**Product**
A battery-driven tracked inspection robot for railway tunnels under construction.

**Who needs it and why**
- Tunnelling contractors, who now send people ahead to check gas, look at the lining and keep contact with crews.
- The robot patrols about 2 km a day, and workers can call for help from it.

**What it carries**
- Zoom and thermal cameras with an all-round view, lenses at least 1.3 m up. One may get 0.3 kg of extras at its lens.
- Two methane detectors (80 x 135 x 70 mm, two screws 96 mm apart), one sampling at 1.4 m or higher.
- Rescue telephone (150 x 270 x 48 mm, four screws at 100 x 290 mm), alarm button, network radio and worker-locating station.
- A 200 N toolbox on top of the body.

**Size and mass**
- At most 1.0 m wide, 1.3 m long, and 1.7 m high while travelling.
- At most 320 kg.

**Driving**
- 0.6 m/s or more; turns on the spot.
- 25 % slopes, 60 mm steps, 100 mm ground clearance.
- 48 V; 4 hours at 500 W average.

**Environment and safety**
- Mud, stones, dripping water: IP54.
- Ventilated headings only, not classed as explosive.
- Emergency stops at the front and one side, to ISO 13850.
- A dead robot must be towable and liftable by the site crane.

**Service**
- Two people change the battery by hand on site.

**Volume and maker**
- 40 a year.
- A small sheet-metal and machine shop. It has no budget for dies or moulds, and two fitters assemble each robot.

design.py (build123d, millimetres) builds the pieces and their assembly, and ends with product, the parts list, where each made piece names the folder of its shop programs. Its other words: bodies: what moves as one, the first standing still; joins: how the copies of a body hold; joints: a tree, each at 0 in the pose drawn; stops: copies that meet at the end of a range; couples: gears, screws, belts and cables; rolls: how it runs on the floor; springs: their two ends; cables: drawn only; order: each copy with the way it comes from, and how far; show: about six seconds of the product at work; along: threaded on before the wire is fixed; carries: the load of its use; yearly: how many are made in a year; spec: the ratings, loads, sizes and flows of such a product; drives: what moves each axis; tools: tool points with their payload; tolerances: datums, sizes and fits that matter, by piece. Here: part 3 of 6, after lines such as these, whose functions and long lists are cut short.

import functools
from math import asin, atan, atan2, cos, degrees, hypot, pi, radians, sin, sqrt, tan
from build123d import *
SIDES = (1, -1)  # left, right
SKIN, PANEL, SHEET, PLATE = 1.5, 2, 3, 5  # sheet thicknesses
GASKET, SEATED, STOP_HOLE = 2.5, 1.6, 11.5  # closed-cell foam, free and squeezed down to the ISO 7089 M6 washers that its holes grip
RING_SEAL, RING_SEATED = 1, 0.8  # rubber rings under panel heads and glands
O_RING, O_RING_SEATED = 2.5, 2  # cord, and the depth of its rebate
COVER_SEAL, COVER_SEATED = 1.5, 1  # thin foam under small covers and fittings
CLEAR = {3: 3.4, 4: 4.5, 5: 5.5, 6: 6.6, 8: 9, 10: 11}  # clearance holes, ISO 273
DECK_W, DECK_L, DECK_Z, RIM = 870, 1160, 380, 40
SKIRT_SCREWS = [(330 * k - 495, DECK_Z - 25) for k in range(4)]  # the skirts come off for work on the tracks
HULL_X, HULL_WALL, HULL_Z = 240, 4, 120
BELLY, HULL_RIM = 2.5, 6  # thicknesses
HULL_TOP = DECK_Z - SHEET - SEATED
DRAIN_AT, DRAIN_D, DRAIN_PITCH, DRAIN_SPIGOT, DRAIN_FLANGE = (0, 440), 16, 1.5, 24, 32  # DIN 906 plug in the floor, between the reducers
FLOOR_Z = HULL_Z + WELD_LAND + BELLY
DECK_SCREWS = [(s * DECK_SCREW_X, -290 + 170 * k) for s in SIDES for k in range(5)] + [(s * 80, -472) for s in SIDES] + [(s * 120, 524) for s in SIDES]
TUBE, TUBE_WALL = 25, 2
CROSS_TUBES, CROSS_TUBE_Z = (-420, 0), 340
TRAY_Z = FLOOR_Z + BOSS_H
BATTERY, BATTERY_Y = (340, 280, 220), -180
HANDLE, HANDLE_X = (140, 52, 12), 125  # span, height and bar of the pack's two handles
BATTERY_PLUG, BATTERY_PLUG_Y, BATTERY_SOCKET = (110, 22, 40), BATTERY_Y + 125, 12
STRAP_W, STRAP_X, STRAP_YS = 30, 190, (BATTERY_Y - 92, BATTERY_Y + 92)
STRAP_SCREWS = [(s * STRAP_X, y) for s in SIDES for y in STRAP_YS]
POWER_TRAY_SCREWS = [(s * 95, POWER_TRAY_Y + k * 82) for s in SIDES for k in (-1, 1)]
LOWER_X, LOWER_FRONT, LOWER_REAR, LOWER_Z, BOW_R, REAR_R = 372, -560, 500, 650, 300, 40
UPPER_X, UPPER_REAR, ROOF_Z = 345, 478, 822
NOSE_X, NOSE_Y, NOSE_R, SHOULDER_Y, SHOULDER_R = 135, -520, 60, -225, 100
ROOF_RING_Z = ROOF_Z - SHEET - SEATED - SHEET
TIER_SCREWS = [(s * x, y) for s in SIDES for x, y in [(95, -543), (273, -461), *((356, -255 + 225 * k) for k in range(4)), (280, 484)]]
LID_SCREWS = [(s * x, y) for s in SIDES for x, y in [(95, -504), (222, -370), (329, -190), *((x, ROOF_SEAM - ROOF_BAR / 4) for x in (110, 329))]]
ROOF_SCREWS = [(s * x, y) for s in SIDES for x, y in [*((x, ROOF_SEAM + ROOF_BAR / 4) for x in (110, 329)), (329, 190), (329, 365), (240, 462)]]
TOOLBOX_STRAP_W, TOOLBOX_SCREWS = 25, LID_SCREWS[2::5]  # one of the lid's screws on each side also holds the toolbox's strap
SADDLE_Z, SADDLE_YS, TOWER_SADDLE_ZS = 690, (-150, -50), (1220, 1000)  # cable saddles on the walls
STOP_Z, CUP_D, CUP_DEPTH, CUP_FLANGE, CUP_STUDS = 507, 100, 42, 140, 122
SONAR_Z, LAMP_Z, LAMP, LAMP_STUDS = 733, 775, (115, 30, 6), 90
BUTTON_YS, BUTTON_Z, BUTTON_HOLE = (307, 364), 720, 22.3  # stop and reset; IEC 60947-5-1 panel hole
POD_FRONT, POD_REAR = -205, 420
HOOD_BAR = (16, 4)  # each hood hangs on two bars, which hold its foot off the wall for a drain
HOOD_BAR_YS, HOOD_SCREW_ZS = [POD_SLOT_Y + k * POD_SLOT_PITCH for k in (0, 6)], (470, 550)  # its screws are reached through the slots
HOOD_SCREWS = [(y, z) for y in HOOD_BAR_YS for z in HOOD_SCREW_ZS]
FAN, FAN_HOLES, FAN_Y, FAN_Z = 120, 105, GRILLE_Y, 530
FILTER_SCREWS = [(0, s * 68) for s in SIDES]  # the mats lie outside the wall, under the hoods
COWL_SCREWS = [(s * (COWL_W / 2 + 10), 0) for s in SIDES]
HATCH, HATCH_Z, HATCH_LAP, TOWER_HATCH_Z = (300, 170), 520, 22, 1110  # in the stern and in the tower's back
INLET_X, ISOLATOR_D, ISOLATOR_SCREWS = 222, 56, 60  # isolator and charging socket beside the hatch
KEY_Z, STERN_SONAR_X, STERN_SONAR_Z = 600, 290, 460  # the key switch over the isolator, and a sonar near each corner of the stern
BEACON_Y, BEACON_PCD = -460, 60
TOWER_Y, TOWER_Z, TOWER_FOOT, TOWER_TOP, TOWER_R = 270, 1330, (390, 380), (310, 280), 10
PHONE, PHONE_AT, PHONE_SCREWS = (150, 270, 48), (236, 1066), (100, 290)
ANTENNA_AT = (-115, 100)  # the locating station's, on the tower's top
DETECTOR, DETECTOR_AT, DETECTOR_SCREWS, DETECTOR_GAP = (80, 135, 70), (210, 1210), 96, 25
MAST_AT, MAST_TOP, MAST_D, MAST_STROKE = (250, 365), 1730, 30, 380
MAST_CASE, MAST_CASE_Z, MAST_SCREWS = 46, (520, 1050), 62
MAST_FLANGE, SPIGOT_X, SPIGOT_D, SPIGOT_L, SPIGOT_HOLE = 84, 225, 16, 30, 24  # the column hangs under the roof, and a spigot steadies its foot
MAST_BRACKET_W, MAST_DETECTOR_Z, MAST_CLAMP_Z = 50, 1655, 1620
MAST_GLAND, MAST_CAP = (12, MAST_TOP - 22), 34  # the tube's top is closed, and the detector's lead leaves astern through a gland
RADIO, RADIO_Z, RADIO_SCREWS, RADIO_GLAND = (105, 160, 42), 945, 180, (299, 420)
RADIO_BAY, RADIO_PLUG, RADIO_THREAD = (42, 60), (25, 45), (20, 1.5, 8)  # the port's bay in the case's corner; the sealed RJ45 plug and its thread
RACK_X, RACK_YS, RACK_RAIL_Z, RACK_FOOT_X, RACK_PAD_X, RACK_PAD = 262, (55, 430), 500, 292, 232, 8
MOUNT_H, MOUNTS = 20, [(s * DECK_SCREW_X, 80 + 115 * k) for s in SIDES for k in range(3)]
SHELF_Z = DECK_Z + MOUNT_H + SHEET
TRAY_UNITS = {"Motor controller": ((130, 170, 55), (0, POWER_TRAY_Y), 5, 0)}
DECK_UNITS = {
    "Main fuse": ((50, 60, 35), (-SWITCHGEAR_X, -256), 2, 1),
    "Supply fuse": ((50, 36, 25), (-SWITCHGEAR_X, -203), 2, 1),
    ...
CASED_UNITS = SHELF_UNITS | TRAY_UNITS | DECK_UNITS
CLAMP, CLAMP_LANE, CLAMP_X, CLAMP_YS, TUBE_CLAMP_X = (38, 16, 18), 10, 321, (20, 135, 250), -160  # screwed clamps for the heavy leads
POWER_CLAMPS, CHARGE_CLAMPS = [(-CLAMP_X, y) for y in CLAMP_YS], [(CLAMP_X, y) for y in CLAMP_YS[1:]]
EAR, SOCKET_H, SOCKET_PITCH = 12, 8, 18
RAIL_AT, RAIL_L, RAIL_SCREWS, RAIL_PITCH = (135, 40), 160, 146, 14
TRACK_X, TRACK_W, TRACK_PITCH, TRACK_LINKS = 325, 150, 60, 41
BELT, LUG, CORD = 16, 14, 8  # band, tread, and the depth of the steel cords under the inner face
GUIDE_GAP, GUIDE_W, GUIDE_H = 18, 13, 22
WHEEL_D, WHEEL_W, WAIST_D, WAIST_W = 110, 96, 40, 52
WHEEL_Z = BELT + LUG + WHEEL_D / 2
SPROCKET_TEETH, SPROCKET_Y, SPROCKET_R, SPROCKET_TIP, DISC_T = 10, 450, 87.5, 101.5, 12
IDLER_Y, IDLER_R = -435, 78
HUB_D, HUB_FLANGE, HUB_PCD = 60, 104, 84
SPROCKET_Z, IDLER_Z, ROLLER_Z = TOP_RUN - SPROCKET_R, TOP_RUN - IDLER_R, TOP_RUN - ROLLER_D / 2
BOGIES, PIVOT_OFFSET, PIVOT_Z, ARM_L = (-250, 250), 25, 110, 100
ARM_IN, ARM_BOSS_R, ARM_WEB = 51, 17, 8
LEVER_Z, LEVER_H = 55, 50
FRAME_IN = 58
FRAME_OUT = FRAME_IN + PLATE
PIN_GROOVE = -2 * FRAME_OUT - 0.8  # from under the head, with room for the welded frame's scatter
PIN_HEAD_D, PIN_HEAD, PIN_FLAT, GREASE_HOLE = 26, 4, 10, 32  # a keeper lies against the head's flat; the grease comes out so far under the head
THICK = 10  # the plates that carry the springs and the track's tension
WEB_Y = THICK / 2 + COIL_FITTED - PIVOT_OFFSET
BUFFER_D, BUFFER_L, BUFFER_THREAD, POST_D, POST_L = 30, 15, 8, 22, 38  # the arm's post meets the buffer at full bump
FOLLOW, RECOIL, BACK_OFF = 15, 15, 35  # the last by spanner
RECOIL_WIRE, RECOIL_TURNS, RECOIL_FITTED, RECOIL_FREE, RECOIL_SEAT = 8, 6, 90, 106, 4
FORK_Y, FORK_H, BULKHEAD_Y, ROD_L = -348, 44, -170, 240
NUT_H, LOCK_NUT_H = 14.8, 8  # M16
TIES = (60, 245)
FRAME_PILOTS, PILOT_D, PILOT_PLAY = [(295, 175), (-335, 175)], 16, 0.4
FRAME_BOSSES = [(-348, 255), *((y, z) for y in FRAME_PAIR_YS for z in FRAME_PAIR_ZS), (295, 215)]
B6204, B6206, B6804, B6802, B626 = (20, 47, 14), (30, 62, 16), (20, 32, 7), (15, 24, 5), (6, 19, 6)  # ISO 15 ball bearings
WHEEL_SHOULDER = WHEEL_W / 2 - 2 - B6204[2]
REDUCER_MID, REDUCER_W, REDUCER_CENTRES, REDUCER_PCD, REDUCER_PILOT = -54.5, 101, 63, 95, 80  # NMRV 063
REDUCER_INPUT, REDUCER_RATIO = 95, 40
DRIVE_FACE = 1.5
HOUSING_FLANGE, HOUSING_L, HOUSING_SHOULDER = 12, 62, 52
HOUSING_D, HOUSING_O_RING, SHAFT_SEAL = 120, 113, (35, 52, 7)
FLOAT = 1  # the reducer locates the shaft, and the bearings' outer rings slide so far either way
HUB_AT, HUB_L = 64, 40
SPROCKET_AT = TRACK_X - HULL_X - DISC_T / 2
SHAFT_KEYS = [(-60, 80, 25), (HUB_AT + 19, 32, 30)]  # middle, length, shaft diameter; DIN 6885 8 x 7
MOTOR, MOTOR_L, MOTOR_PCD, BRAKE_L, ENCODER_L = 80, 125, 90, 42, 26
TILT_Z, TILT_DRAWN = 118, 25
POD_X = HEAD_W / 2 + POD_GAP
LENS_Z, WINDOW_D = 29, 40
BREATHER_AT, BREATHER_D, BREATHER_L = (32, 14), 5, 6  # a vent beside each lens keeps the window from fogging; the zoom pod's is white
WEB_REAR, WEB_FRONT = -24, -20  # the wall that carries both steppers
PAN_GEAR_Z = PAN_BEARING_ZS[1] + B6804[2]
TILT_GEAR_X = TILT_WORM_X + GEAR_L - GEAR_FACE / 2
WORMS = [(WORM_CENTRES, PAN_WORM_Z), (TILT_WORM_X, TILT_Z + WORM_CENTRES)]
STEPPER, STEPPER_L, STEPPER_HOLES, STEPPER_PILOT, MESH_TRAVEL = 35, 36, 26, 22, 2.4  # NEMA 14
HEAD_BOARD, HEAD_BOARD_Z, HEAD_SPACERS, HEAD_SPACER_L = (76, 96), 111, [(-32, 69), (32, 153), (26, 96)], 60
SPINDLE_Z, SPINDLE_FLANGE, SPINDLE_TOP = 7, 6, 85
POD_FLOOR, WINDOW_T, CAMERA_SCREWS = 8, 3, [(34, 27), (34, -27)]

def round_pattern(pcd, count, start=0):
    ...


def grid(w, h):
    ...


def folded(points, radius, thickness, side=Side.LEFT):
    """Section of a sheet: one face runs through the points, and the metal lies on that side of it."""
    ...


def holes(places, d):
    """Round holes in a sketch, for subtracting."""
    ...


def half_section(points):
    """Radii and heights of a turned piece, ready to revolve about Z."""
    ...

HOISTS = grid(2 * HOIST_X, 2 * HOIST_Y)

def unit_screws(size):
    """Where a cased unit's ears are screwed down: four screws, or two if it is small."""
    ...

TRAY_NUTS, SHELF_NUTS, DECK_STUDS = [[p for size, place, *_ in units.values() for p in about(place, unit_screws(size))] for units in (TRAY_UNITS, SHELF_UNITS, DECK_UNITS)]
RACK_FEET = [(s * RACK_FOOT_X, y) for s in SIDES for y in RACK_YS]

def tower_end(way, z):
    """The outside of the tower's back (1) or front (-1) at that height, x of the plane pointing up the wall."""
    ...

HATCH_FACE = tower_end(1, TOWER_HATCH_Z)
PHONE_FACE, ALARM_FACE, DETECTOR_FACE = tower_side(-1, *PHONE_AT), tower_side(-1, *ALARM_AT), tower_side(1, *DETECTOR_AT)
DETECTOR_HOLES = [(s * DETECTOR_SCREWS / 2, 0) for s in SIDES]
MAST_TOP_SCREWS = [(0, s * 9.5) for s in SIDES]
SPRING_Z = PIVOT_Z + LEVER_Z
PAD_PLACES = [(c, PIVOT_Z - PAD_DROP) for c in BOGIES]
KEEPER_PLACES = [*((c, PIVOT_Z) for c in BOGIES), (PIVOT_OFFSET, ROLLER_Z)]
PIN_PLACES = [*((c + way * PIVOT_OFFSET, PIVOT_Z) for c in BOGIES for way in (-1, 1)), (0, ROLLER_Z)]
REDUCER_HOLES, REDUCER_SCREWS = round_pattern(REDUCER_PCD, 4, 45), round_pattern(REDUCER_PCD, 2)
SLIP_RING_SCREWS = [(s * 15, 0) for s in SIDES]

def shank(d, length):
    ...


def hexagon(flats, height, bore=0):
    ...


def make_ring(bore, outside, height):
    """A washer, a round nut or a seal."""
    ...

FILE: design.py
def make_toolbox_strap():
    """Drawn pulled flat on the lid, z = 0, without its spare length."""
    x = TOOLBOX_SCREWS[0][0]
    with BuildPart() as strap:
        with BuildSketch():
            SlotCenterToCenter(2 * x, TOOLBOX_STRAP_W)
            add(holes([(s * x, 0) for s in SIDES], CLEAR[5]), mode=Mode.SUBTRACT)
        extrude(amount=PANEL)
        with Locations((200, 0, 0)):
            Box(50, TOOLBOX_STRAP_W + 7, 12, align=(Align.CENTER, Align.CENTER, Align.MIN))  # buckle
    return strap.part


def make_gland(d, flats, dome, height):
    bore, neck = 0.325 * d, 0.4 * flats
    with BuildPart() as gland:
        revolve(half_section([(bore, -8), (d / 2, -8), (d / 2, 0), (neck, 3.5), (neck, 5.5), (dome / 2, 5.5), (dome / 2, height - 5), (neck, height), (bore, height)]), Axis.Z)
        add(hexagon(flats, 3.5, 2 * bore))
    return gland.part


def make_buffer(stud):
    """A buffer with an M8 stud, or with a tapped insert for one."""
    r, end = BUFFER_D / 2, -THICK - BUFFER_THREAD if stud else BUFFER_THREAD + 1
    with BuildPart() as buffer:
        revolve(half_section([(0, end), (4, end), (4, 0), (r, 0), (r, BUFFER_L - 2), (r - 2, BUFFER_L), (0, BUFFER_L)]), Axis.Z)
    return buffer.part


def make_grease_nipple():
    with BuildPart() as nipple:
        revolve(half_section(shank(6, 5.5) + [(3, 3), (2, 4.5), (2, 6), (3.25, 7), (3.25, 8), (2, 10), (0, 10)]), Axis.Z)
        add(hexagon(7, 3))
    return nipple.part


def make_breather():
    with BuildPart() as vent:
        revolve(half_section(shank(BREATHER_D, BREATHER_L) + [(3.8, 2.5), (3.8, 3.5), (3, 4), (0, 4)]), Axis.Z)
        add(hexagon(8, 2.5))
    return vent.part


def make_rubber_mount():
    with BuildPart() as mount:
        revolve(half_section(shank(6, 12) + [(10, 0), (10, MOUNT_H), (3, MOUNT_H), (3, MOUNT_H - 9), (0, MOUNT_H - 9)]), Axis.Z)
    return mount.part


def make_board_spacer():
    with BuildPart() as spacer:
        add(hexagon(5.5, HEAD_SPACER_L))
        revolve(half_section(shank(3, WEB_FRONT - WEB_REAR) + [(0, 0)]), Axis.Z)
        extrude(Plane.XY.offset(HEAD_SPACER_L) * holes([(0, 0)], 3), amount=-8, mode=Mode.SUBTRACT)
    return spacer.part


# ---------------------------------------------------------------- Bought units


def track_loop(out):
    """The closed line that runs so far outside the track's inner face, from the top of the sprocket forward."""
    end = BOGIES[1] + PIVOT_OFFSET + ARM_L
    wheels = [(Vector(SPROCKET_Y, SPROCKET_Z), SPROCKET_R), (Vector(IDLER_Y, IDLER_Z), IDLER_R), (Vector(-end, WHEEL_Z), WHEEL_D / 2), (Vector(end, WHEEL_Z), WHEEL_D / 2)]
    runs = []
    for (a, ra), (b, rb) in zip(wheels, wheels[1:] + wheels[:1]):
        angle = atan2((b - a).Y, (b - a).X) - pi / 2 + asin((ra - rb) / (b - a).length)
        normal = Vector(cos(angle), sin(angle))
        runs.append((a + normal * (ra + out), b + normal * (rb + out)))
    edges = []
    for (start, stop), (following, _) in zip(runs, runs[1:] + runs[:1]):
        edges += [Edge.make_line(start, stop), Edge.make_tangent_arc(stop, stop - start, following)]
    return Wire(edges)


def make_track():
    """Rubber band with staggered lugs, two rows of guide teeth, and a hole between each two steel cores."""
    cords = track_loop(CORD)
    band = lambda inner, outer: extrude(Plane.YZ * Face(track_loop(outer), [track_loop(inner)]), amount=TRACK_W / 2, both=True)

    def link(k):  # x across, z outward from the cords
        share = k / TRACK_LINKS
        p, t = cords.position_at(share), cords.tangent_at(share)
        return Plane((0, p.X, p.Y), x_dir=(1, 0, 0), z_dir=(0, t.Y, -t.X)).location

    def lug(s):
        with BuildPart() as block:
            with BuildSketch(Plane.XY.offset(BELT - CORD - 5)):
                Polygon(*[(s * x, y) for x, y in [(11, -20), (40, -20), (75, -5), (75, 24), (40, 11), (11, 11)][::s]], align=None)
            extrude(amount=LUG + 6, taper=12)
        return block.part

    def tooth(s):
        with BuildPart() as block:
            with BuildSketch(Plane.YZ.offset(s * GUIDE_GAP / 2)):
                Polygon((-13, 3 - CORD), (-6, -CORD - GUIDE_H), (6, -CORD - GUIDE_H), (13, 3 - CORD), align=None)
            extrude(amount=s * GUIDE_W)
        return block.part

    lugs, teeth = {s: lug(s) for s in SIDES}, [tooth(s) for s in SIDES]
    envelope, belt, hole = band(0, BELT + LUG), band(0, BELT), Box(GUIDE_GAP - 1, 31, 2 * BELT + 8)
    with BuildPart() as track:
        add([link(k + 0.5 + s / 4) * lugs[s] for k in range(TRACK_LINKS) for s in SIDES])
        add(envelope, mode=Mode.INTERSECT)
        add([belt, *(link(k + 0.5) * t for k in range(TRACK_LINKS) for t in teeth)])
        add([link(k) * hole for k in range(TRACK_LINKS)], mode=Mode.SUBTRACT)
    return track.part


REDUCER_END = DRIVE_FACE - REDUCER_MID
MOTOR_HOLES = round_pattern(MOTOR_PCD, 4, 45)
REDUCER_THREADS = round_pattern(REDUCER_PCD, 8)


def make_reducer_case():
    """The output lies along x; the worm is above it, its flange toward the bow."""
    worm = Plane.XZ.shift_origin((0, 0, REDUCER_CENTRES))
    with BuildPart() as case:
        with BuildSketch(Plane.YZ):
            with Locations((0, 15)):
                RectangleRounded(144, 174, 28)
        extrude(amount=REDUCER_W / 2, both=True)
        with Locations(*[(x, 0, 102) for x in range(-32, 33, 16)]):
            Box(8, 150, 10, mode=Mode.SUBTRACT)
        extrude(Plane.YZ * holes([(0, 0)], REDUCER_PILOT), amount=REDUCER_END, both=True)
        extrude(worm * holes([(0, 0)], 74), amount=REDUCER_INPUT)
        with BuildSketch(worm.offset(REDUCER_INPUT)):
            RectangleRounded(88, 88, 8)
            add(holes(MOTOR_HOLES, 6), mode=Mode.SUBTRACT)
        extrude(amount=-12)
        extrude(worm.offset(REDUCER_INPUT) * holes([(0, 0)], 70.05), amount=-3.5, mode=Mode.SUBTRACT)
        extrude(worm.offset(-58) * holes([(0, 0)], 26.1), amount=160, mode=Mode.SUBTRACT)
        extrude(worm * holes([(0, 0)], 34), amount=30, both=True, mode=Mode.SUBTRACT)
        for d, half in ((45.1, REDUCER_END), (104, 17)):
            extrude(Plane.YZ * holes([(0, 0)], d), amount=half, both=True, mode=Mode.SUBTRACT)
        for s in SIDES:
            extrude(Plane.YZ.offset(s * REDUCER_W / 2) * holes(REDUCER_THREADS, 8), amount=-s * 17, mode=Mode.SUBTRACT)
            extrude(Plane.YZ.offset(s * REDUCER_END) * holes([(0, 0)], 68), amount=-s * FLOAT, mode=Mode.SUBTRACT)  # its oil seal stands back
    return case.part


def make_reducer_output():
    half = [(46.5, 4), (49, 10), (49, 16.8), (22.5, 16.8), (22.5, REDUCER_END - 2), (20, REDUCER_END - 2), (20, REDUCER_END), (12.5, REDUCER_END)]
    with BuildPart() as output:
        revolve(half_section(half + [(r, -z) for r, z in reversed(half)]), Axis.Z)
        Box(15.8, 8, 2 * REDUCER_END, align=(Align.MIN, Align.CENTER, Align.CENTER), mode=Mode.SUBTRACT)
    return output.part


def make_reducer_worm():
    """z = 0 is the motor's flange."""
    thread = [(r, REDUCER_INPUT + 7.5 * k + z) for k in range(-4, 4) for r, z in ((13, 0.1), (16, 1), (16, 3), (13, 4), (13, 7.4))]
    with BuildPart() as worm:
        revolve(half_section([(9.5, 4), (13, 4), *thread, (13, REDUCER_INPUT + 57.8), (0, REDUCER_INPUT + 57.8), (0, 35), (9.5, 35)]), Axis.Z)
        Box(12.3, 6, 35, align=(Align.MIN, Align.CENTER, Align.MIN), mode=Mode.SUBTRACT)
    return worm.part


def octagon(size, corner):
    with BuildSketch() as outline:
        Rectangle(size, size)
        chamfer(vertices(), corner)
    return outline.sketch


def make_motor_stator():
    with BuildPart() as stator:
        extrude(octagon(MOTOR, 24), amount=-MOTOR_L)
        with BuildSketch():
            RectangleRounded(MOTOR, MOTOR, 5)
            add(holes(MOTOR_HOLES, CLEAR[6]), mode=Mode.SUBTRACT)
        extrude(amount=-9)
        extrude(holes([(0, 0)], 70), amount=3)
        with Locations((MOTOR / 2 + 8, 0, 20 - MOTOR_L)):
            Box(16, 22, 30)  # power and brake socket
        revolve(half_section([(0, 3), (9.55, 3), (9.55, -14), (20.6, -14), (20.6, 14 - MOTOR_L), (6.05, 14 - MOTOR_L), (6.05, -MOTOR_L), (0, -MOTOR_L)]), Axis.Z, mode=Mode.SUBTRACT)
    return stator.part


def make_motor_rotor():
    tail = -MOTOR_L - BRAKE_L - 12
    with BuildPart() as rotor:
        revolve(half_section([(0, 35), (9, 35), (9.5, 34.5), (9.5, -14.2), (20, -14.2), (20, 14.2 - MOTOR_L), (6, 14.2 - MOTOR_L), (6, tail), (0, tail)]), Axis.Z)
        with Locations((9, 0, 20)):
            Box(6, 6, 25)
    return rotor.part


def make_motor_brake():
    with BuildPart() as brake:
        extrude(octagon(MOTOR, 24) - holes([(0, 0)], 12.2), amount=-BRAKE_L)
    return brake.part


def make_motor_encoder():
    with BuildPart() as encoder:
        revolve(half_section([(6.1, 0), (33, 0), (33, 3 - ENCODER_L), (30, -ENCODER_L), (0, -ENCODER_L), (0, -13), (6.1, -13)]), Axis.Z)
    return encoder.part


def make_battery():
    """The pack has two handles, and a touch-proof socket in its top."""
    (length, width, height), (span, rise, bar) = BATTERY, HANDLE
    with BuildPart() as battery:
        with BuildSketch():
            RectangleRounded(length, width, 10)
        extrude(amount=height)
        chamfer(battery.edges().group_by(Axis.Z)[0], 3)
        bail = folded([(span / 2, height), (span / 2, height + rise), (-span / 2, height + rise), (-span / 2, height)], 20, bar)
        for s in SIDES:
            extrude(Plane.YZ.offset(s * HANDLE_X) * bail, amount=9, both=True)
        add(Pos(0, BATTERY_PLUG_Y - BATTERY_Y, height) * make_battery_plug(), mode=Mode.SUBTRACT)
    return battery.part


def make_battery_plug():
    """One bevelled corner keys it."""
    length, width, height = BATTERY_PLUG
    with BuildPart() as plug:
        with BuildSketch():
            RectangleRounded(length, width, 5)
        extrude(amount=height)
        with BuildSketch():
            Rectangle(length - 8, width - 6)
            chamfer(vertices().group_by(Axis.X)[0].sort_by(Axis.Y)[0], 6)
        extrude(amount=-BATTERY_SOCKET)
    return plug.part


def socket_row(size, count, side):
    pitch = SOCKET_PITCH if side else 2 * SOCKET_PITCH
    return [(s * (size[0] / 2 - 12), (k - (count - 1) / 2) * pitch) for s in ([side] if side else SIDES) for k in range(count)]

def make_cased_unit(name):
    """A case with two ears, cooling ribs if it is large, and a row of sockets on top."""
    size, _, count, side = CASED_UNITS[name]
    length, width, height = size
    with BuildPart() as unit:
        with BuildSketch():
            RectangleRounded(length + 2 * EAR, width, 3)
            add(holes(unit_screws(size), CLEAR[4]), mode=Mode.SUBTRACT)
        extrude(amount=SHEET)
        with BuildSketch():
            RectangleRounded(length, width, 3)
        extrude(amount=height)
        if length > 125:
            with Locations((-12 * side, 0, height)):
                with GridLocations(12, 0, (length - 56) // 12, 1):
                    Box(6, width, 12, mode=Mode.SUBTRACT)
        extrude(Plane.XY.offset(height) * holes(socket_row(size, count, side), 13 if side else 18), amount=SOCKET_H)
    return unit.part


RAIL_SECTION = [(-17.5, 7.5), (-12.5, 7.5), (-12.5, 1), (12.5, 1), (12.5, 7.5), (17.5, 7.5), (17.5, 6.5), (13.5, 6.5), (13.5, 0), (-13.5, 0), (-13.5, 6.5), (-17.5, 6.5)]  # EN 60715 TH 35
RAIL_UNITS = {"Safety relay": ((45, 100, 80), -42, (2, 7)), "Fuse terminals": ((60, 76, 48), 14, (1, 4)), "Camera fuse": ((18, 60, 48), 56, (1, 3))}  # size, place on the rail, rows of sockets


def make_rail():
    with BuildPart() as rail:
        with BuildSketch(Plane.YZ):
            Polygon(*RAIL_SECTION, align=None)
        extrude(amount=RAIL_L / 2, both=True)
        extrude(holes([(s * RAIL_SCREWS / 2, 0) for s in SIDES], CLEAR[4]), amount=1, mode=Mode.SUBTRACT)
    return rail.part


def rail_sockets(name):
    rows, count = RAIL_UNITS[name][2]
    return [((row - (rows - 1) / 2) * RAIL_PITCH, (k - (count - 1) / 2) * RAIL_PITCH) for row in range(rows) for k in range(count)]


def make_rail_unit(name):
    """Its foot clips round the rail's lips."""
    length, width, height = RAIL_UNITS[name][0]
    with BuildPart() as unit:
        with BuildSketch(Plane.YZ):
            Polygon((-width / 2, 3), (-15.5, 3), (-15.5, 6.5), (-17.5, 6.5), (-17.5, 7.5), (17.5, 7.5), (17.5, 6.5), (15.5, 6.5), (15.5, 3), (width / 2, 3), (width / 2, height), (-width / 2, height), align=None)
        extrude(amount=length / 2, both=True)
        extrude(Plane.XY.offset(height) * holes(rail_sockets(name), 11), amount=SOCKET_H)
    return unit.part


BARREL_L, BLOCK_L = 18, 44


def panel_part(head):
    """An M22 barrel behind the panel, z = 0, and that head before it."""
    with BuildPart() as part:
        revolve(half_section([(0, -BARREL_L), (11, -BARREL_L), (11, 0), *head]), Axis.Z)
    return part.part


def make_stop_button(d):
    with BuildPart() as button:
        add(panel_part([(15, 0), (15, 8), (11, 10), (11, 18), (0, 18)]))
        with BuildSketch(Plane.XZ):
            with BuildLine():
                Polyline((0, 32), (0, 18), (d / 2, 18), (d / 2, 24))
                TangentArc((0, 32), (d / 2, 24), tangent=(1, 0))
            make_face()
        revolve(axis=Axis.Z)
    return button.part


def make_flush_head():
    """The face of an ultrasonic sensor, and of the alarm button."""
    return panel_part([(13.5, 0), (13.5, 2.5), (12, 4), (9, 4), (9, 3), (0, 3)])


def make_reset_button():
    return panel_part([(15, 0), (15, 8), (14, 9), (12, 9), (12, 13), (10, 15), (0, 15)])


def make_key_switch():
    with BuildPart() as head:
        add(panel_part([(15, 0), (15, 7), (13, 9), (0, 9)]))
        with BuildSketch(Plane.XY.offset(9)):
            SlotOverall(24, 6, rotation=90)
        extrude(amount=14)
    return head.part


def make_backing(size, radius, screws, d, hole):
    """The foam gasket that comes with a fitting."""
    with BuildPart() as gasket:
        with BuildSketch():
            RectangleRounded(*size, radius) if radius else Circle(size / 2)
            add(holes(screws, CLEAR[d]) + holes([(0, 0)], hole), mode=Mode.SUBTRACT)
        extrude(amount=COVER_SEAL)
    return gasket.part


ISOLATOR_FLANGE, PHONE_FLANGE = (ISOLATOR_SCREWS + 14,) * 2, (PHONE_SCREWS[0] + 18, PHONE_SCREWS[1] + 18)
LAMP_HOLES, BEACON_HOLES = [(s * LAMP_STUDS / 2, 0) for s in SIDES], round_pattern(BEACON_PCD, 3, 90)


def make_isolator():
    """It goes into the wall from outside, up to its flange."""
    with BuildPart() as switch:
        with BuildSketch():
            RectangleRounded(*ISOLATOR_FLANGE, 7)
            add(holes(grid(ISOLATOR_SCREWS, ISOLATOR_SCREWS), CLEAR[5]), mode=Mode.SUBTRACT)
        extrude(amount=PLATE)
        extrude(holes([(0, 0)], ISOLATOR_D), amount=-SKIN - BLOCK_L)
        extrude(holes([(0, 0)], 12.1), amount=20, both=True, mode=Mode.SUBTRACT)
    return switch.part


def make_isolator_knob():
    with BuildPart() as knob:
        revolve(half_section([(0, -19.9), (6, -19.9), (6, PLATE + 0.1), (25, PLATE + 0.1), (25, 11), (23, 13), (0, 13)]), Axis.Z)
        with BuildSketch(Plane.XY.offset(13)):
            SlotOverall(44, 11, rotation=90)
        extrude(amount=14)
    return knob.part


def make_charging_socket():
    return panel_part([(20, 0), (20, 4), (17, 4), (17, 18), (15, 20), (0, 20)])


def make_locating_antenna():
    return panel_part([(23, 0), (23, 9), (19, 14), (0, 14)])


def make_contact_block():
    """Screws on a head's barrel from behind the panel."""
    with BuildPart() as block:
        with BuildSketch():
            RectangleRounded(30, 42, 4)
        extrude(amount=BLOCK_L)
        extrude(holes([(0, 0)], 22), amount=BARREL_L, mode=Mode.SUBTRACT)
    return block.part


def make_lamp():
    with BuildPart() as lamp:
        with BuildSketch():
            RectangleRounded(LAMP[0], LAMP[1], 9)
        extrude(amount=LAMP[2])
        fillet(lamp.edges().group_by(Axis.Z)[-1], 2.5)
        extrude(holes(LAMP_HOLES, 4), amount=-10)
    return lamp.part


def make_fan():
    with BuildPart() as fan:
        with BuildSketch():
            RectangleRounded(FAN, FAN, 7)
            add(holes(grid(FAN_HOLES, FAN_HOLES), CLEAR[4]), mode=Mode.SUBTRACT)
        extrude(amount=25)
        extrude(holes([(0, 0)], FAN - 6) - holes([(0, 0)], 44), amount=25, mode=Mode.SUBTRACT)
        with Locations((0, 0, 1)):
            Box(FAN - 2, 4, 2)
            Box(4, FAN - 2, 2)
        with PolarLocations(37, 7):
            with Locations((0, 0, 14)):
                Box(34, 22, 1.5, rotation=(40, 0, 0))
    return fan.part


def make_filter_mat():
    return make_ring(0, FAN - 4, 7)


def make_air_filter():
    with BuildPart() as guard:
        with BuildSketch():
            SlotOverall(2 * FILTER_SCREWS[0][1] + 12, 14, rotation=90)
            add(holes(FILTER_SCREWS, CLEAR[4]), mode=Mode.SUBTRACT)
        extrude(amount=SHEET)
        extrude(holes([(0, 0)], FAN + 2), amount=10)
        add(make_filter_mat(), mode=Mode.SUBTRACT)
        with GridLocations(0, 12, 1, 7):
            Box(72, 8, 20, mode=Mode.SUBTRACT)
    return guard.part


def make_beacon_base():
    with BuildPart() as base:
        revolve(half_section([(0, 0), (45, 0), (45, 32), (48, 33), (48, 39), (47, 40), (0, 40)]), Axis.Z)
        extrude(holes(BEACON_HOLES, 4), amount=10, mode=Mode.SUBTRACT)
    return base.part


def make_beacon_lens():
    with BuildPart() as lens:
        section = folded([(42, 40), (39, 136), (0, 136)], 26, 2.5)
        revolve(Plane.XZ * section, Axis.Z)
    return lens.part


def instrument(size, radius, shift=0):
    """A case with soft edges; z = 0 is its back."""
    with BuildPart() as case:
        with BuildSketch():
            with Locations((shift, 0)):
                RectangleRounded(size[0], size[1], radius)
        extrude(amount=size[2])
        fillet(case.edges().group_by(Axis.Z)[-1], 0.7 * radius)
    return case.part


def make_telephone():
    with BuildPart() as phone:
        add(instrument(PHONE, 20))
        with BuildSketch():
            RectangleRounded(*PHONE_FLANGE, 8)
            add(holes(grid(*PHONE_SCREWS), CLEAR[5]), mode=Mode.SUBTRACT)
        extrude(amount=SHEET)
        with Locations((30, 10, PHONE[2])):
            with GridLocations(18, 22, 3, 4):
                Box(13, 13, 4)
    return phone.part


HANDSET_X = -32


def make_handset():
    with BuildPart() as handset:
        with BuildSketch(Plane.YZ.offset(HANDSET_X)):
            Polygon((-100, 0), (-56, 0), (-48, 9), (48, 9), (56, 0), (100, 0), (96, 16), (50, 23), (-50, 23), (-96, 16), align=None)
            fillet(vertices().filter_by_position(Axis.Y, 8, 40), 10)
        extrude(amount=21, both=True)
    return handset.part


def make_gas_detector():
    width, height, depth = DETECTOR
    with BuildPart() as detector:
        add(instrument(DETECTOR, 12))
        with BuildSketch():
            RectangleRounded(DETECTOR_SCREWS + 16, 30, 5)
            add(holes(DETECTOR_HOLES, CLEAR[5]), mode=Mode.SUBTRACT)
        extrude(amount=SHEET)
        with Locations((0, 28, depth)):
            Box(42, 30, 3, mode=Mode.SUBTRACT)  # display
        extrude(Plane.XY.offset(depth) * holes([(15 * k, 0) for k in (-1, 0, 1)], 8), amount=1.5)  # keys
        extrude(Plane.XY.offset(depth) * holes([(0, -32)], 20), amount=-3, mode=Mode.SUBTRACT)  # sounder
        extrude(Plane.XZ.offset(-height / 2) * holes([(0, depth / 2)], 15), amount=-SOCKET_H)
    return detector.part


def make_sensor_head():
    with BuildPart() as head:
        revolve(half_section([(0, 0), (17, 0), (17, 10), (24, 10), (24, 44), (20, 48), (0, 48)]), Axis.Z)
        with Locations((0, 0, 30)):
            with PolarLocations(24, 8):
                Box(6, 6, 18, mode=Mode.SUBTRACT)  # gas inlets
    return head.part


RADIO_SHIFT = 22
RADIO_PORT = Plane((RADIO_GLAND[1] - MAST_AT[1], RADIO_BAY[1] - RADIO[1] / 2, RADIO_GLAND[0] - MAST_AT[0] - MAST_CASE / 2), x_dir=(1, 0, 0), z_dir=(0, -1, 0))


def make_base_station():
    """Its port looks down into an open bay over the roof's gland, where a hand reaches the plug."""
    with BuildPart() as radio:
        add(instrument(RADIO, 14, RADIO_SHIFT))
        with Locations((RADIO_SHIFT + RADIO[0] / 2, -RADIO[1] / 2)):
            Box(*RADIO_BAY, RADIO[2], align=(Align.MAX, Align.MIN, Align.MIN), mode=Mode.SUBTRACT)
        with BuildSketch():
            RectangleRounded(24, RADIO_SCREWS + 18, 6)
            add(holes([(0, s * RADIO_SCREWS / 2) for s in SIDES], CLEAR[5]), mode=Mode.SUBTRACT)
        extrude(amount=SHEET)
        extrude(Plane.XZ.offset(-RADIO[1] / 2) * holes([(RADIO_SHIFT, 20)], 18), amount=-105)  # antenna
        extrude(RADIO_PORT * holes([(0, 0)], RADIO_THREAD[0]), amount=RADIO_THREAD[2])
    return radio.part


def make_station_plug():
    """The hood of an RJ45 plug: its nut screws on the port, z = 0, and its cap closes on the lead."""
    (d, length), (thread, _, depth) = RADIO_PLUG, RADIO_THREAD
    r = d / 2
    with BuildPart() as plug:
        revolve(half_section([(thread / 2, 0), (r, 0), (r, 14), (r - 3, 16), (r - 3, 28), (r - 1.5, 28), (r - 1.5, length - 4), (6, length), (0, length), (0, depth + 1), (thread / 2, depth + 1)]), Axis.Z)
    return plug.part


MAST_FLANGE_Z = ROOF_Z - SHEET - SEATED
MAST_ROD_Z = MAST_CASE_Z[1] - 100
MAST_MOTOR_X = -50


def make_mast_column():
    """The fixed part of the lifting column, with its gearbox and motor at the foot."""
    foot, top = MAST_CASE_Z
    with BuildPart() as column:
        with BuildSketch(Plane.XY.offset(foot)):
            RectangleRounded(MAST_CASE, MAST_CASE, 8)
        extrude(amount=top - foot)
        with BuildSketch(Plane.XY.offset(foot)):
            with Locations((MAST_MOTOR_X / 2, 0)):
                RectangleRounded(MAST_CASE - MAST_MOTOR_X, MAST_CASE, 8)
        extrude(amount=40)
        extrude(Plane.XY.offset(foot + 40) * holes([(MAST_MOTOR_X, 0)], 42), amount=105)
        with BuildSketch(Plane.XY.offset(MAST_FLANGE_Z)):
            RectangleRounded(MAST_FLANGE, MAST_FLANGE, 11)
            add(holes(grid(MAST_SCREWS, MAST_SCREWS), 5), mode=Mode.SUBTRACT)
        extrude(amount=-8)
        with BuildSketch(Plane.XY.offset(top)):  # the wiper's collar, and its screws
            RectangleRounded(MAST_CASE - 4, MAST_CASE - 4, 6)
        extrude(amount=10)
        for plane in (Plane.XZ, Plane.YZ):
            extrude(plane * holes([(s * 10, top + 5) for s in SIDES], 6), amount=MAST_CASE / 2, both=True)
        extrude(Plane.XY.offset(MAST_ROD_Z - MAST_STROKE - 2) * holes([(0, 0)], MAST_D + 0.1), amount=top, mode=Mode.SUBTRACT)
        extrude(Plane.YZ.offset(MAST_CASE / 2) * holes([(0, RADIO_Z + s * RADIO_SCREWS / 2) for s in SIDES], 5), amount=-7.6, mode=Mode.SUBTRACT)
        extrude(Plane.XY.offset(foot) * holes([(SPIGOT_X - MAST_AT[0], 0)], 8), amount=14, mode=Mode.SUBTRACT)
    return column.part


def make_mast_tube():
    (seat, outlet), cap = MAST_GLAND, MAST_TOP - MAST_CAP
    with BuildPart() as tube:
        revolve(half_section([(12, MAST_ROD_Z), (MAST_D / 2, MAST_ROD_Z), (MAST_D / 2, MAST_TOP), (0, MAST_TOP), (0, outlet + 4), (4, outlet + 4), (4, cap), (12, cap)]), Axis.Z)
        extrude(Plane.XY.offset(MAST_TOP) * holes(MAST_TOP_SCREWS, 4), amount=-10, mode=Mode.SUBTRACT)
        with Locations(Plane((0, MAST_D / 2, outlet), z_dir=(0, 1, 0))):
            CounterBoreHole(6, 10, MAST_D / 2 - seat, depth=MAST_D / 2 - 2)
    return tube.part


def make_stepper_stator():
    with BuildPart() as stator:
        extrude(octagon(STEPPER, 4), amount=-STEPPER_L)
        extrude(holes([(0, 0)], STEPPER_PILOT), amount=2)
        with Locations(Plane.XY.offset(-STEPPER_L).rotated((180, 0, 0))):
            with Locations(*grid(STEPPER_HOLES, STEPPER_HOLES)):
                CounterBoreHole(CLEAR[3] / 2, 3, 3, depth=STEPPER_L)
        revolve(half_section([(0, 2), (2.55, 2), (2.55, -5), (8.3, -5), (8.3, 4 - STEPPER_L), (0, 4 - STEPPER_L)]), Axis.Z, mode=Mode.SUBTRACT)
    return stator.part


def make_stepper_rotor():
    with BuildPart() as rotor:
        revolve(half_section([(0, 24), (2.49, 24), (2.49, -5.1), (8, -5.1), (8, 4.1 - STEPPER_L), (0, 4.1 - STEPPER_L)]), Axis.Z)
        with Locations((3, 0, 14.5)):
            Box(2, 6, 19, mode=Mode.SUBTRACT)
    return rotor.part


def make_home_sensor():
    with BuildPart() as sensor:
        revolve(half_section(shank(5, 9.5) + [(2.5, 14), (0, 14)]), Axis.Z)
        add(hexagon(7, 3))
    return sensor.part


SLIP_RING_Z, SLIP_RING_TOP = SPINDLE_Z - 2.5, 32


def make_slip_ring():
    with BuildPart() as ring:
        revolve(half_section([(0, SLIP_RING_Z), (19, SLIP_RING_Z), (19, SPINDLE_Z), (6.25, SPINDLE_Z), (6.25, SLIP_RING_TOP - 4), (3, SLIP_RING_TOP - 4), (3, SLIP_RING_TOP), (0, SLIP_RING_TOP)]), Axis.Z)
        extrude(holes(SLIP_RING_SCREWS, CLEAR[3]), amount=SPINDLE_Z, mode=Mode.SUBTRACT)
    return ring.part


CAMERA_BACK = 18


def make_camera(lens):
    with BuildPart() as camera:
        with Locations((CAMERA_BACK, 0, LENS_Z)):
            Box(38, 44, 2 * (LENS_Z - POD_FLOOR), align=(Align.MIN, Align.CENTER, Align.CENTER))
        extrude(Plane.YZ.offset(CAMERA_BACK) * holes([(0, LENS_Z)], lens), amount=46)
        with BuildSketch(Plane.XY.offset(POD_FLOOR)):
            with Locations((CAMERA_SCREWS[0][0], 0)):
                RectangleRounded(12, 64, 3)
            add(holes(CAMERA_SCREWS, CLEAR[3]), mode=Mode.SUBTRACT)
        extrude(amount=2)
    return camera.part


# ---------------------------------------------------------------- Where each copy stands

X, Y, Z = Vector(1, 0, 0), Vector(0, 1, 0), Vector(0, 0, 1)
HERE, FLIP = Location(), Rot(180, 0, 0)


def at(origin, z=Z, x=None):
    return Plane(origin, x_dir=x or (Y if abs(Vector(z).X) > 0.9 else X), z_dir=z).location


def on(frame, points, z=0, flip=False):
    """Places at points of a frame, so high above it; flipped, they look down."""
    return [frame * Pos(*p, z) * (FLIP if flip else HERE) for p in points]


def each(frames, *steps):
    return [frame * step for frame in frames for step in steps]


def up(z):
    return Pos(0, 0, z)


def both(z):
    """On the axis at +z and at -z, both looking outward."""
    return up(z), FLIP * up(z)


def pair(half, thickness=PLATE):
    """Two like plates, their inner faces at +half and -half."""
    return up(half), up(-half - thickness)


# Frames that several pieces share
DRIVES = [at((s * HULL_X, SPROCKET_Y, SPROCKET_Z), s * X, Z) for s in SIDES]
REDUCERS = [Pos(s * (HULL_X + REDUCER_MID), SPROCKET_Y, SPROCKET_Z) for s in SIDES]
MOTORS = each(REDUCERS, at((0, -REDUCER_INPUT, REDUCER_CENTRES), Y, Z))
TRACKS = [Pos(s * TRACK_X, 0, 0) for s in SIDES]
ARM_WAYS = [(s, c, way) for s in SIDES for c in BOGIES for way in (-1, 1)]
ARMS = [at((s * TRACK_X, c + way * PIVOT_OFFSET, PIVOT_Z), way * X, way * Y) for s, c, way in ARM_WAYS]
WHEELS = [at((s * TRACK_X, c + way * (PIVOT_OFFSET + ARM_L), WHEEL_Z), X) for s, c, way in ARM_WAYS]
IDLERS = each(TRACKS, at((0, IDLER_Y, IDLER_Z), X))
RODS = each(TRACKS, at((0, 0, IDLER_Z), Y))
ROLLERS = each(TRACKS, at((0, 0, ROLLER_Z), X))
SPRINGS = [at((s * TRACK_X, c + way * THICK / 2, SPRING_Z), way * Y) for s, c, way in ARM_WAYS]
PINS, KEEPERS = [[at((s * (TRACK_X + FRAME_OUT), y, z), s * X, -Z) for s in SIDES for y, z in places] for places in (PIN_PLACES, KEEPER_PLACES)]
PADS = [at((s * TRACK_X + k * FRAME_IN, y, z), k * X) for s in SIDES for y, z in PAD_PLACES for k in (1, -1)]
FRAME_BOLTS = [at((s * (HULL_X - HULL_WALL), y, z), -s * X) for s in SIDES for y, z in FRAME_BOSSES]
RECOIL_Y = BULKHEAD_Y - RECOIL_SEAT - RECOIL_FITTED
SPRING_NUT_Y, STOP_NUT_Y = RECOIL_Y - RECOIL_SEAT - NUT_H, BULKHEAD_Y + THICK + FOLLOW
TUBE_CLAMP = at((TUBE_CLAMP_X, CROSS_TUBES[1] - TUBE / 2, CROSS_TUBE_Z), -Y)
BOW, NOSE = at((0, LOWER_FRONT, STOP_Z), -Y), at((0, NOSE_Y, 0), -Y)
STERN = at((0, LOWER_REAR, HATCH_Z), Y)
HATCHES = [STERN, HATCH_FACE.location]
SKIRTS = [Rot(0, 0, a) * Pos(0, SHEET - DECK_W / 2) for a in (90, -90)]
CHEEK = Vector(UPPER_X - NOSE_X, SHOULDER_Y - NOSE_Y).normalized()  # along the nose's left side
SADDLES = [at(((NOSE_X + UPPER_X) / 2, (NOSE_Y + SHOULDER_Y) / 2, SADDLE_Z), Z.cross(CHEEK), CHEEK) * up(SKIN), *(at((UPPER_X - SKIN, y, SADDLE_Z), -X) for y in SADDLE_YS)]
TOWER_SADDLES = [tower_end(-1, z).location * Rot(0, 180, 0) * up(SKIN) for z in TOWER_SADDLE_ZS]
VENTS = [at((s * LOWER_X, FAN_Y, FAN_Z), s * X) for s in SIDES]
COWLS = [at(vent.position, s * X, s * Y) for s, vent in zip(SIDES, VENTS)]
BOW_STOP, (SIDE_STOP, RESET) = BOW * up(-SKIN - CUP_DEPTH), [at((UPPER_X, y, BUTTON_Z), X) for y in BUTTON_YS]
ISOLATOR, SOCKET, KEY_SWITCH = STERN * Pos(-INLET_X, 0, COVER_SEATED), STERN * Pos(INLET_X, 0), at((-INLET_X, LOWER_REAR, KEY_Z), Y)
SONARS = [NOSE * Pos(0, SONAR_Z), *(at((s * STERN_SONAR_X, LOWER_REAR, STERN_SONAR_Z), Y) for s in SIDES)]
BEHIND, SEALED = FLIP * up(SKIN), up(RING_SEATED)
BEDDED = up((SEATED - GASKET) / 2)  # a gasket is drawn free, in the middle of its gap
ROOF, SHELF, TRAY = up(ROOF_Z), up(SHELF_Z), up(TRAY_Z + SHEET)
MAST, BEACON_SEAT, TELEPHONE_SEAT = Pos(*MAST_AT), ROOF * Pos(0, BEACON_Y), PHONE_FACE.location * up(COVER_SEATED)
SPIGOT, TAB_SEAT = Pos(SPIGOT_X, MAST_AT[1], MAST_CASE_Z[0]) * FLIP, Pos(SPIGOT_X, MAST_AT[1], RACK_RAIL_Z - PLATE / 2)
DETECTORS = [DETECTOR_FACE.location * up(DETECTOR_GAP), MAST * at((MAST_D / 2 + SHEET, 0, MAST_DETECTOR_Z), X)]
MAST_CLAMP_SEAT = MAST * at((MAST_D / 2, 0, MAST_CLAMP_Z), -X)
STATION = MAST * at((MAST_CASE / 2, 0, RADIO_Z), X)
HEAD = Pos(0, TOWER_Y, TOWER_Z)
ANTENNA = HEAD * Pos(*ANTENNA_AT)
MAST_OUTLET = MAST * at((0, MAST_GLAND[0], MAST_GLAND[1]), Y)
LOOK = Vector(0, cos(radians(TILT_DRAWN)), sin(radians(TILT_DRAWN)))
TILT = HEAD * at((0, 0, TILT_Z), X, LOOK)
TILT_ENDS = each([TILT], *both(0))
PODS = each(TILT_ENDS, up(POD_X))
GEARS = [HEAD * up(PAN_GEAR_Z), HEAD * at((TILT_GEAR_X, 0, TILT_Z), -X, X.cross(LOOK))]
STEPPERS = [HEAD * at((x, WEB_REAR, z), Y) for x, z in WORMS]
WORM_TURNS = (102, 192)  # each worm stands with its thread in a gap of its wheel
ROTORS = [stepper * Rot(0, 0, turn) for stepper, turn in zip(STEPPERS, WORM_TURNS)]
WORM_AT = WEB_FRONT - WEB_REAR + 1
BRACKETS = [HEAD * at((x, WEB_FRONT, z), Y, away) for (x, z), away in zip(WORMS, (X, Z))]
HEAD_FACE = HEAD * Plane.XZ.location  # x across, y up, z toward the steppers
HEAD_BOARD_Y = WEB_FRONT + HEAD_SPACER_L

AT = {
    # Hull
    "Hull belly": [HERE],
    "Hull side": each([Plane.YZ.location], *pair(HULL_X - HULL_WALL, HULL_WALL)),
    "Cross tube": [at((0, y, CROSS_TUBE_Z), X) for y in CROSS_TUBES],
    "Tray boss": on(up(FLOOR_Z), STRAP_SCREWS + POWER_TRAY_SCREWS),
    "Drain boss": on(HERE, [DRAIN_AT], FLOOR_Z - BELLY),
    "Drain plug": on(HERE, [DRAIN_AT], HULL_Z, True),
    "Frame pilot": [at((s * HULL_X, y, z), s * X) for s in SIDES for y, z in FRAME_PILOTS],
    "Hull rim": [up(HULL_TOP - HULL_RIM)],
    "Hoist socket": on(HERE, HOISTS, HULL_TOP - HULL_RIM),
    "Hoist plug": on(HERE, HOISTS, DECK_Z),
    # Track drives
    "Reducer case": REDUCERS,
    "Reducer output": each(DRIVES, up(REDUCER_MID)),
    "Reducer worm": MOTORS,
    "Motor stator": MOTORS,
    "Motor rotor": MOTORS,
    "Motor brake": each(MOTORS, up(-MOTOR_L)),
    "Motor encoder": each(MOTORS, up(-MOTOR_L - BRAKE_L)),
    "Motor screw": each(MOTORS, *on(HERE, MOTOR_HOLES, -9, True)),
    "Reducer screw": each(DRIVES, *on(HERE, REDUCER_SCREWS)),
    "Bearing housing": DRIVES,
    "Shaft seal": each(DRIVES, up(HOUSING_L - SHAFT_SEAL[2])),
    "Drive shaft": DRIVES,
    "Drive bearing inner": each(DRIVES, up(HOUSING_SHOULDER - B6206[2]), up(DRIVE_FACE)),
    "Drive spacer": each(DRIVES, up(DRIVE_FACE + B6206[2])),
    "Reducer key": each(DRIVES, at((SHAFT_KEYS[0][2] / 2 - 4, 0, SHAFT_KEYS[0][0]), X, Z)),
    "Hub key": each(DRIVES, at((SHAFT_KEYS[1][2] / 2 - 4, 0, SHAFT_KEYS[1][0]), X, Z)),
    "Housing O-ring": each(DRIVES, up(O_RING_SEATED / 2)),
    "Housing washer": each(DRIVES, *on(HERE, REDUCER_HOLES, HOUSING_FLANGE)),
    "Housing screw": each(DRIVES, *on(HERE, REDUCER_HOLES, HOUSING_FLANGE + 1)),
    "Sprocket hub": each(DRIVES, up(HUB_AT)),
    "Sprocket": each(DRIVES, up(SPROCKET_AT)),
    "Sprocket screw": each(DRIVES, *on(HERE, round_pattern(HUB_PCD, 6, 30), SPROCKET_AT + DISC_T)),
    "End washer": each(DRIVES, up(HUB_AT + HUB_L), up(REDUCER_MID - REDUCER_END) * FLIP),
    "End screw": each(DRIVES, up(HUB_AT + HUB_L + PLATE), up(REDUCER_MID - REDUCER_END - PLATE) * FLIP),
    # Track frames
    "Frame plate": [Pos(s * (TRACK_X + k * (FRAME_IN + PLATE / 2)) - PLATE / 2, 0, 0) * Plane.YZ.location for s in SIDES for k in (-1, 1)],
    "Frame web": each(RODS, *[up(y - PLATE / 2) for y in TIES]),
    "Spring web": each(TRACKS, *[at((0, c - THICK / 2, SPRING_Z), Y) for c in BOGIES]),
    "Bulkhead": each(RODS, up(BULKHEAD_Y)),
    "Frame boss": each(FRAME_BOLTS, FLIP * up(HULL_WALL)),
    "Frame washer": FRAME_BOLTS,
    "Frame bolt": each(FRAME_BOLTS, up(2)),
    "Frame pin": [at(pin.position, Plane(pin).z_dir, Y * (-1) ** (k % len(PIN_PLACES))) for k, pin in enumerate(PINS)],
    "Grease nipple": each(PINS, up(PIN_HEAD)),
    "Pin keeper": each(KEEPERS, Rot(0, 0, 90)),
    "Keeper screw": each(KEEPERS, up(PLATE)),
    "Rebound pad": each(PADS, FLIP),
    "Rebound screw": each(PADS, up(PLATE)),
    "Pin clip": each(PINS, up(PIN_GROOVE - 1.325)),
    "Stud buffer": SPRINGS[0::2],
    "Tapped buffer": SPRINGS[1::2],
    "Arm spring": [s for k, s in enumerate(SPRINGS) if k % 4 in (1, 2)],
    "End spring": [s for k, s in enumerate(SPRINGS) if k % 4 in (0, 3)],
    "Arm cheek": each(ARMS, *pair(ARM_IN)),
    "Arm web": each(ARMS, at((WEB_Y, LEVER_Z, 0), X, Z)),
    "Arm tube": ARMS,
    "Spring spigot": each(ARMS, at((WEB_Y, LEVER_Z, 0), -X, Z)),
    "Pivot bush": each(ARMS, *both(ARM_IN + PLATE)),
    "Pivot seal": each(ARMS, *both(FRAME_IN - O_RING_SEATED / 2)),
    "Black wheel": [w for k, w in enumerate(WHEELS) if k % 4 in (0, 3)],
    "Red wheel": [w for k, w in enumerate(WHEELS) if k % 4 in (1, 2)],
    "Wheel axle": WHEELS,
    "Idler axle": IDLERS,
    "Wheel bearing inner": each(WHEELS + IDLERS, *both(WHEEL_SHOULDER)),
    "Axle spacer": each(WHEELS + IDLERS, *both(WHEEL_SHOULDER + B6204[2])),
    "Axle washer": each(WHEELS, *both(ARM_IN + PLATE)) + each(IDLERS, *both(ARM_IN + PLATE + 8)),
    "Axle nut": each(WHEELS, *both(ARM_IN + PLATE + 3)),
    "Idler nut": each(IDLERS, *both(ARM_IN + PLATE + 11)),
    "Slide bush": each(IDLERS, *both(ARM_IN + PLATE)),
    "Idler hub": IDLERS,
    "Idler disc": each(IDLERS, up(-DISC_T / 2)),
    "Idler screw": each(IDLERS, *on(HERE, round_pattern(HUB_PCD, 6, 30), DISC_T / 2)),
    "Fork cheek": each(IDLERS, *pair(ARM_IN)),
    "Fork web": each(RODS, up(FORK_Y)),
    "Tension rod": each(RODS, up(FORK_Y + ROD_L)),
    "Rod lock nut": each(RODS, up(FORK_Y + THICK), up(SPRING_NUT_Y - LOCK_NUT_H), up(STOP_NUT_Y + NUT_H)),
    "Tension nut": each(RODS, up(SPRING_NUT_Y), up(STOP_NUT_Y)),
    "Recoil seat": each(RODS, up(RECOIL_Y - RECOIL_SEAT), up(BULKHEAD_Y) * FLIP),
    "Recoil spring": each(RODS, up(RECOIL_Y)),
    "Top roller": ROLLERS,
    "Track": TRACKS,
    # Battery and power tray
    "Battery tray": [Pos(0, BATTERY_Y, TRAY_Z)],
    "Battery": on(TRAY, [(0, BATTERY_Y)]),
    "Battery plug": on(TRAY, [(0, BATTERY_PLUG_Y)], BATTERY[2]),
    "Strap pad": on(TRAY, [(0, y) for y in STRAP_YS], BATTERY[2]),
    "Battery strap": on(TRAY, [(0, y) for y in STRAP_YS]),
    "Tray screw": on(TRAY, STRAP_SCREWS, PANEL) + on(TRAY, POWER_TRAY_SCREWS),
    "Power tray": [up(TRAY_Z)],
    "Tray nut": on(TRAY, TRAY_NUTS, -SHEET, True),
    "Power unit screw": on(TRAY, TRAY_NUTS, SHEET),
    **{name: on(TRAY, [unit[1]]) for name, unit in TRAY_UNITS.items()},
    # Deck
    "Deck gasket": [up(HULL_TOP) * BEDDED],
    "Deck washer": on(HERE, DECK_SCREWS + MOUNTS, HULL_TOP),
    "Deck": [up(DECK_Z)],
    "Deck nut": on(HERE, RACK_FEET, DECK_Z - SHEET, True),
    "Apron": [Pos(0, SHEET - DECK_L / 2)],
    "Stern apron": [Rot(0, 0, 180) * Pos(0, SHEET - DECK_L / 2)],
    "Skirt": SKIRTS,
    "Skirt nut": each(SKIRTS, *[at((x, SKIN, z), Y) for x, z in SKIRT_SCREWS]),
    "Skirt screw": each(SKIRTS, *[at((x, -SHEET, z), -Y) for x, z in SKIRT_SCREWS]),
    "Deck screw": on(HERE, DECK_SCREWS, DECK_Z),
    "Deck stud": on(HERE, DECK_STUDS, DECK_Z - SHEET),
    **{name: on(HERE, [unit[1]], DECK_Z) for name, unit in DECK_UNITS.items()},

    "Clamp stud": on(HERE, POWER_CLAMPS + CHARGE_CLAMPS, DECK_Z - SHEET),
    "Power clamp": [TUBE_CLAMP, *on(HERE, POWER_CLAMPS, DECK_Z)],
    "Charge clamp": on(HERE, CHARGE_CLAMPS, DECK_Z),
    "Clamp screw": [TUBE_CLAMP * FLIP * up(TUBE_WALL)],
    "Stud nut": [TUBE_CLAMP * up(CLAMP[2]), *on(HERE, DECK_STUDS, DECK_Z + SHEET), *on(HERE, POWER_CLAMPS + CHARGE_CLAMPS, DECK_Z + CLAMP[2])],
    # Tiers
    "Tier gasket": [up(DECK_Z) * BEDDED],
    "Tier washer": on(HERE, TIER_SCREWS, DECK_Z),
    "Foot ring": [up(DECK_Z + SEATED)],
    "Foot ring nut": on(HERE, TIER_SCREWS, DECK_Z + SEATED + SHEET),
    "Tier screw": on(HERE, TIER_SCREWS, DECK_Z - SHEET, True),
    "Lower bow wall": [HERE],
    "Lower rear wall": [HERE],
    "Ledge": [up(LOWER_Z - SKIN)],
    "Upper nose wall": [HERE],
    "Upper rear wall": [HERE],
    "Roof ring": [up(ROOF_RING_Z)],
    "Roof ring nut": on(HERE, LID_SCREWS + ROOF_SCREWS, ROOF_RING_Z, True),
    "Left hood": [Pos(LOWER_X, 0)],
    "Right hood": [Pos(-LOWER_X, 0)],
    "Hood end": [at((s * LOWER_X, y + s * SKIN / 2, 0), -s * Y, s * X) for s in SIDES for y in (POD_FRONT + SKIN / 2, POD_REAR - SKIN / 2)],
    "Hood bar": [at((s * LOWER_X, y, 0), s * X, s * Y) for s in SIDES for y in HOOD_BAR_YS],
    "Hood nut": [at((s * (LOWER_X - SKIN), y, z), -s * X) for s in SIDES for y, z in HOOD_SCREWS],
    "Hood screw": [at((s * (LOWER_X + HOOD_BAR[1]), y, z), s * X) for s in SIDES for y, z in HOOD_SCREWS],
    "Vent nut": on(VENTS[0], grid(FAN_HOLES, FAN_HOLES)) + each(VENTS, *on(HERE, FILTER_SCREWS + COWL_SCREWS, -SKIN, True)),
    "Air filter": VENTS,
    "Filter mat": VENTS,
    "Fan": [VENTS[0] * BEHIND],
    "Fan screw": on(VENTS[0] * BEHIND, grid(FAN_HOLES, FAN_HOLES), 25),
    "Filter screw": each(VENTS, *on(HERE, FILTER_SCREWS, SHEET)),
    "Vent cowl": COWLS,
    "Cowl screw": each(COWLS, *on(HERE, COWL_SCREWS, SKIN)),
    "Cup stud": on(BOW, round_pattern(CUP_STUDS, 3, 90), 0, True),
    "Button cup": [BOW * up(-SKIN)],
    "Cup nut": on(BOW, round_pattern(CUP_STUDS, 3, 90), -2 * SKIN, True),
    "Panel seal": [BOW_STOP, SIDE_STOP, RESET, KEY_SWITCH, SOCKET, *SONARS, ALARM_FACE.location, ANTENNA],
    "Bow stop button": [BOW_STOP * SEALED],
    "Side stop button": [SIDE_STOP * SEALED],
    "Reset button": [RESET * SEALED],
    "Key switch": [KEY_SWITCH * SEALED],
    "Contact block": each([BOW_STOP, SIDE_STOP, RESET, KEY_SWITCH], BEHIND),
    "Isolator": [ISOLATOR],
    "Isolator knob": [ISOLATOR],
    "Isolator gasket": [ISOLATOR * up(-COVER_SEATED)],
    "Isolator screw": on(ISOLATOR, grid(ISOLATOR_SCREWS, ISOLATOR_SCREWS), PLATE),
    "Charging socket": [SOCKET * SEALED],
    "Ultrasonic sensor": each(SONARS, SEALED),
    "Panel nut": each([SOCKET, *SONARS, ALARM_FACE.location], BEHIND) + [ANTENNA * FLIP * up(SHEET)],
    "Lamp": [NOSE * Pos(0, LAMP_Z, COVER_SEATED)],
    "Lamp gasket": [NOSE * Pos(0, LAMP_Z)],
    "Lamp nut": on(NOSE, [(s * LAMP_STUDS / 2, LAMP_Z) for s in SIDES], -SKIN, True),
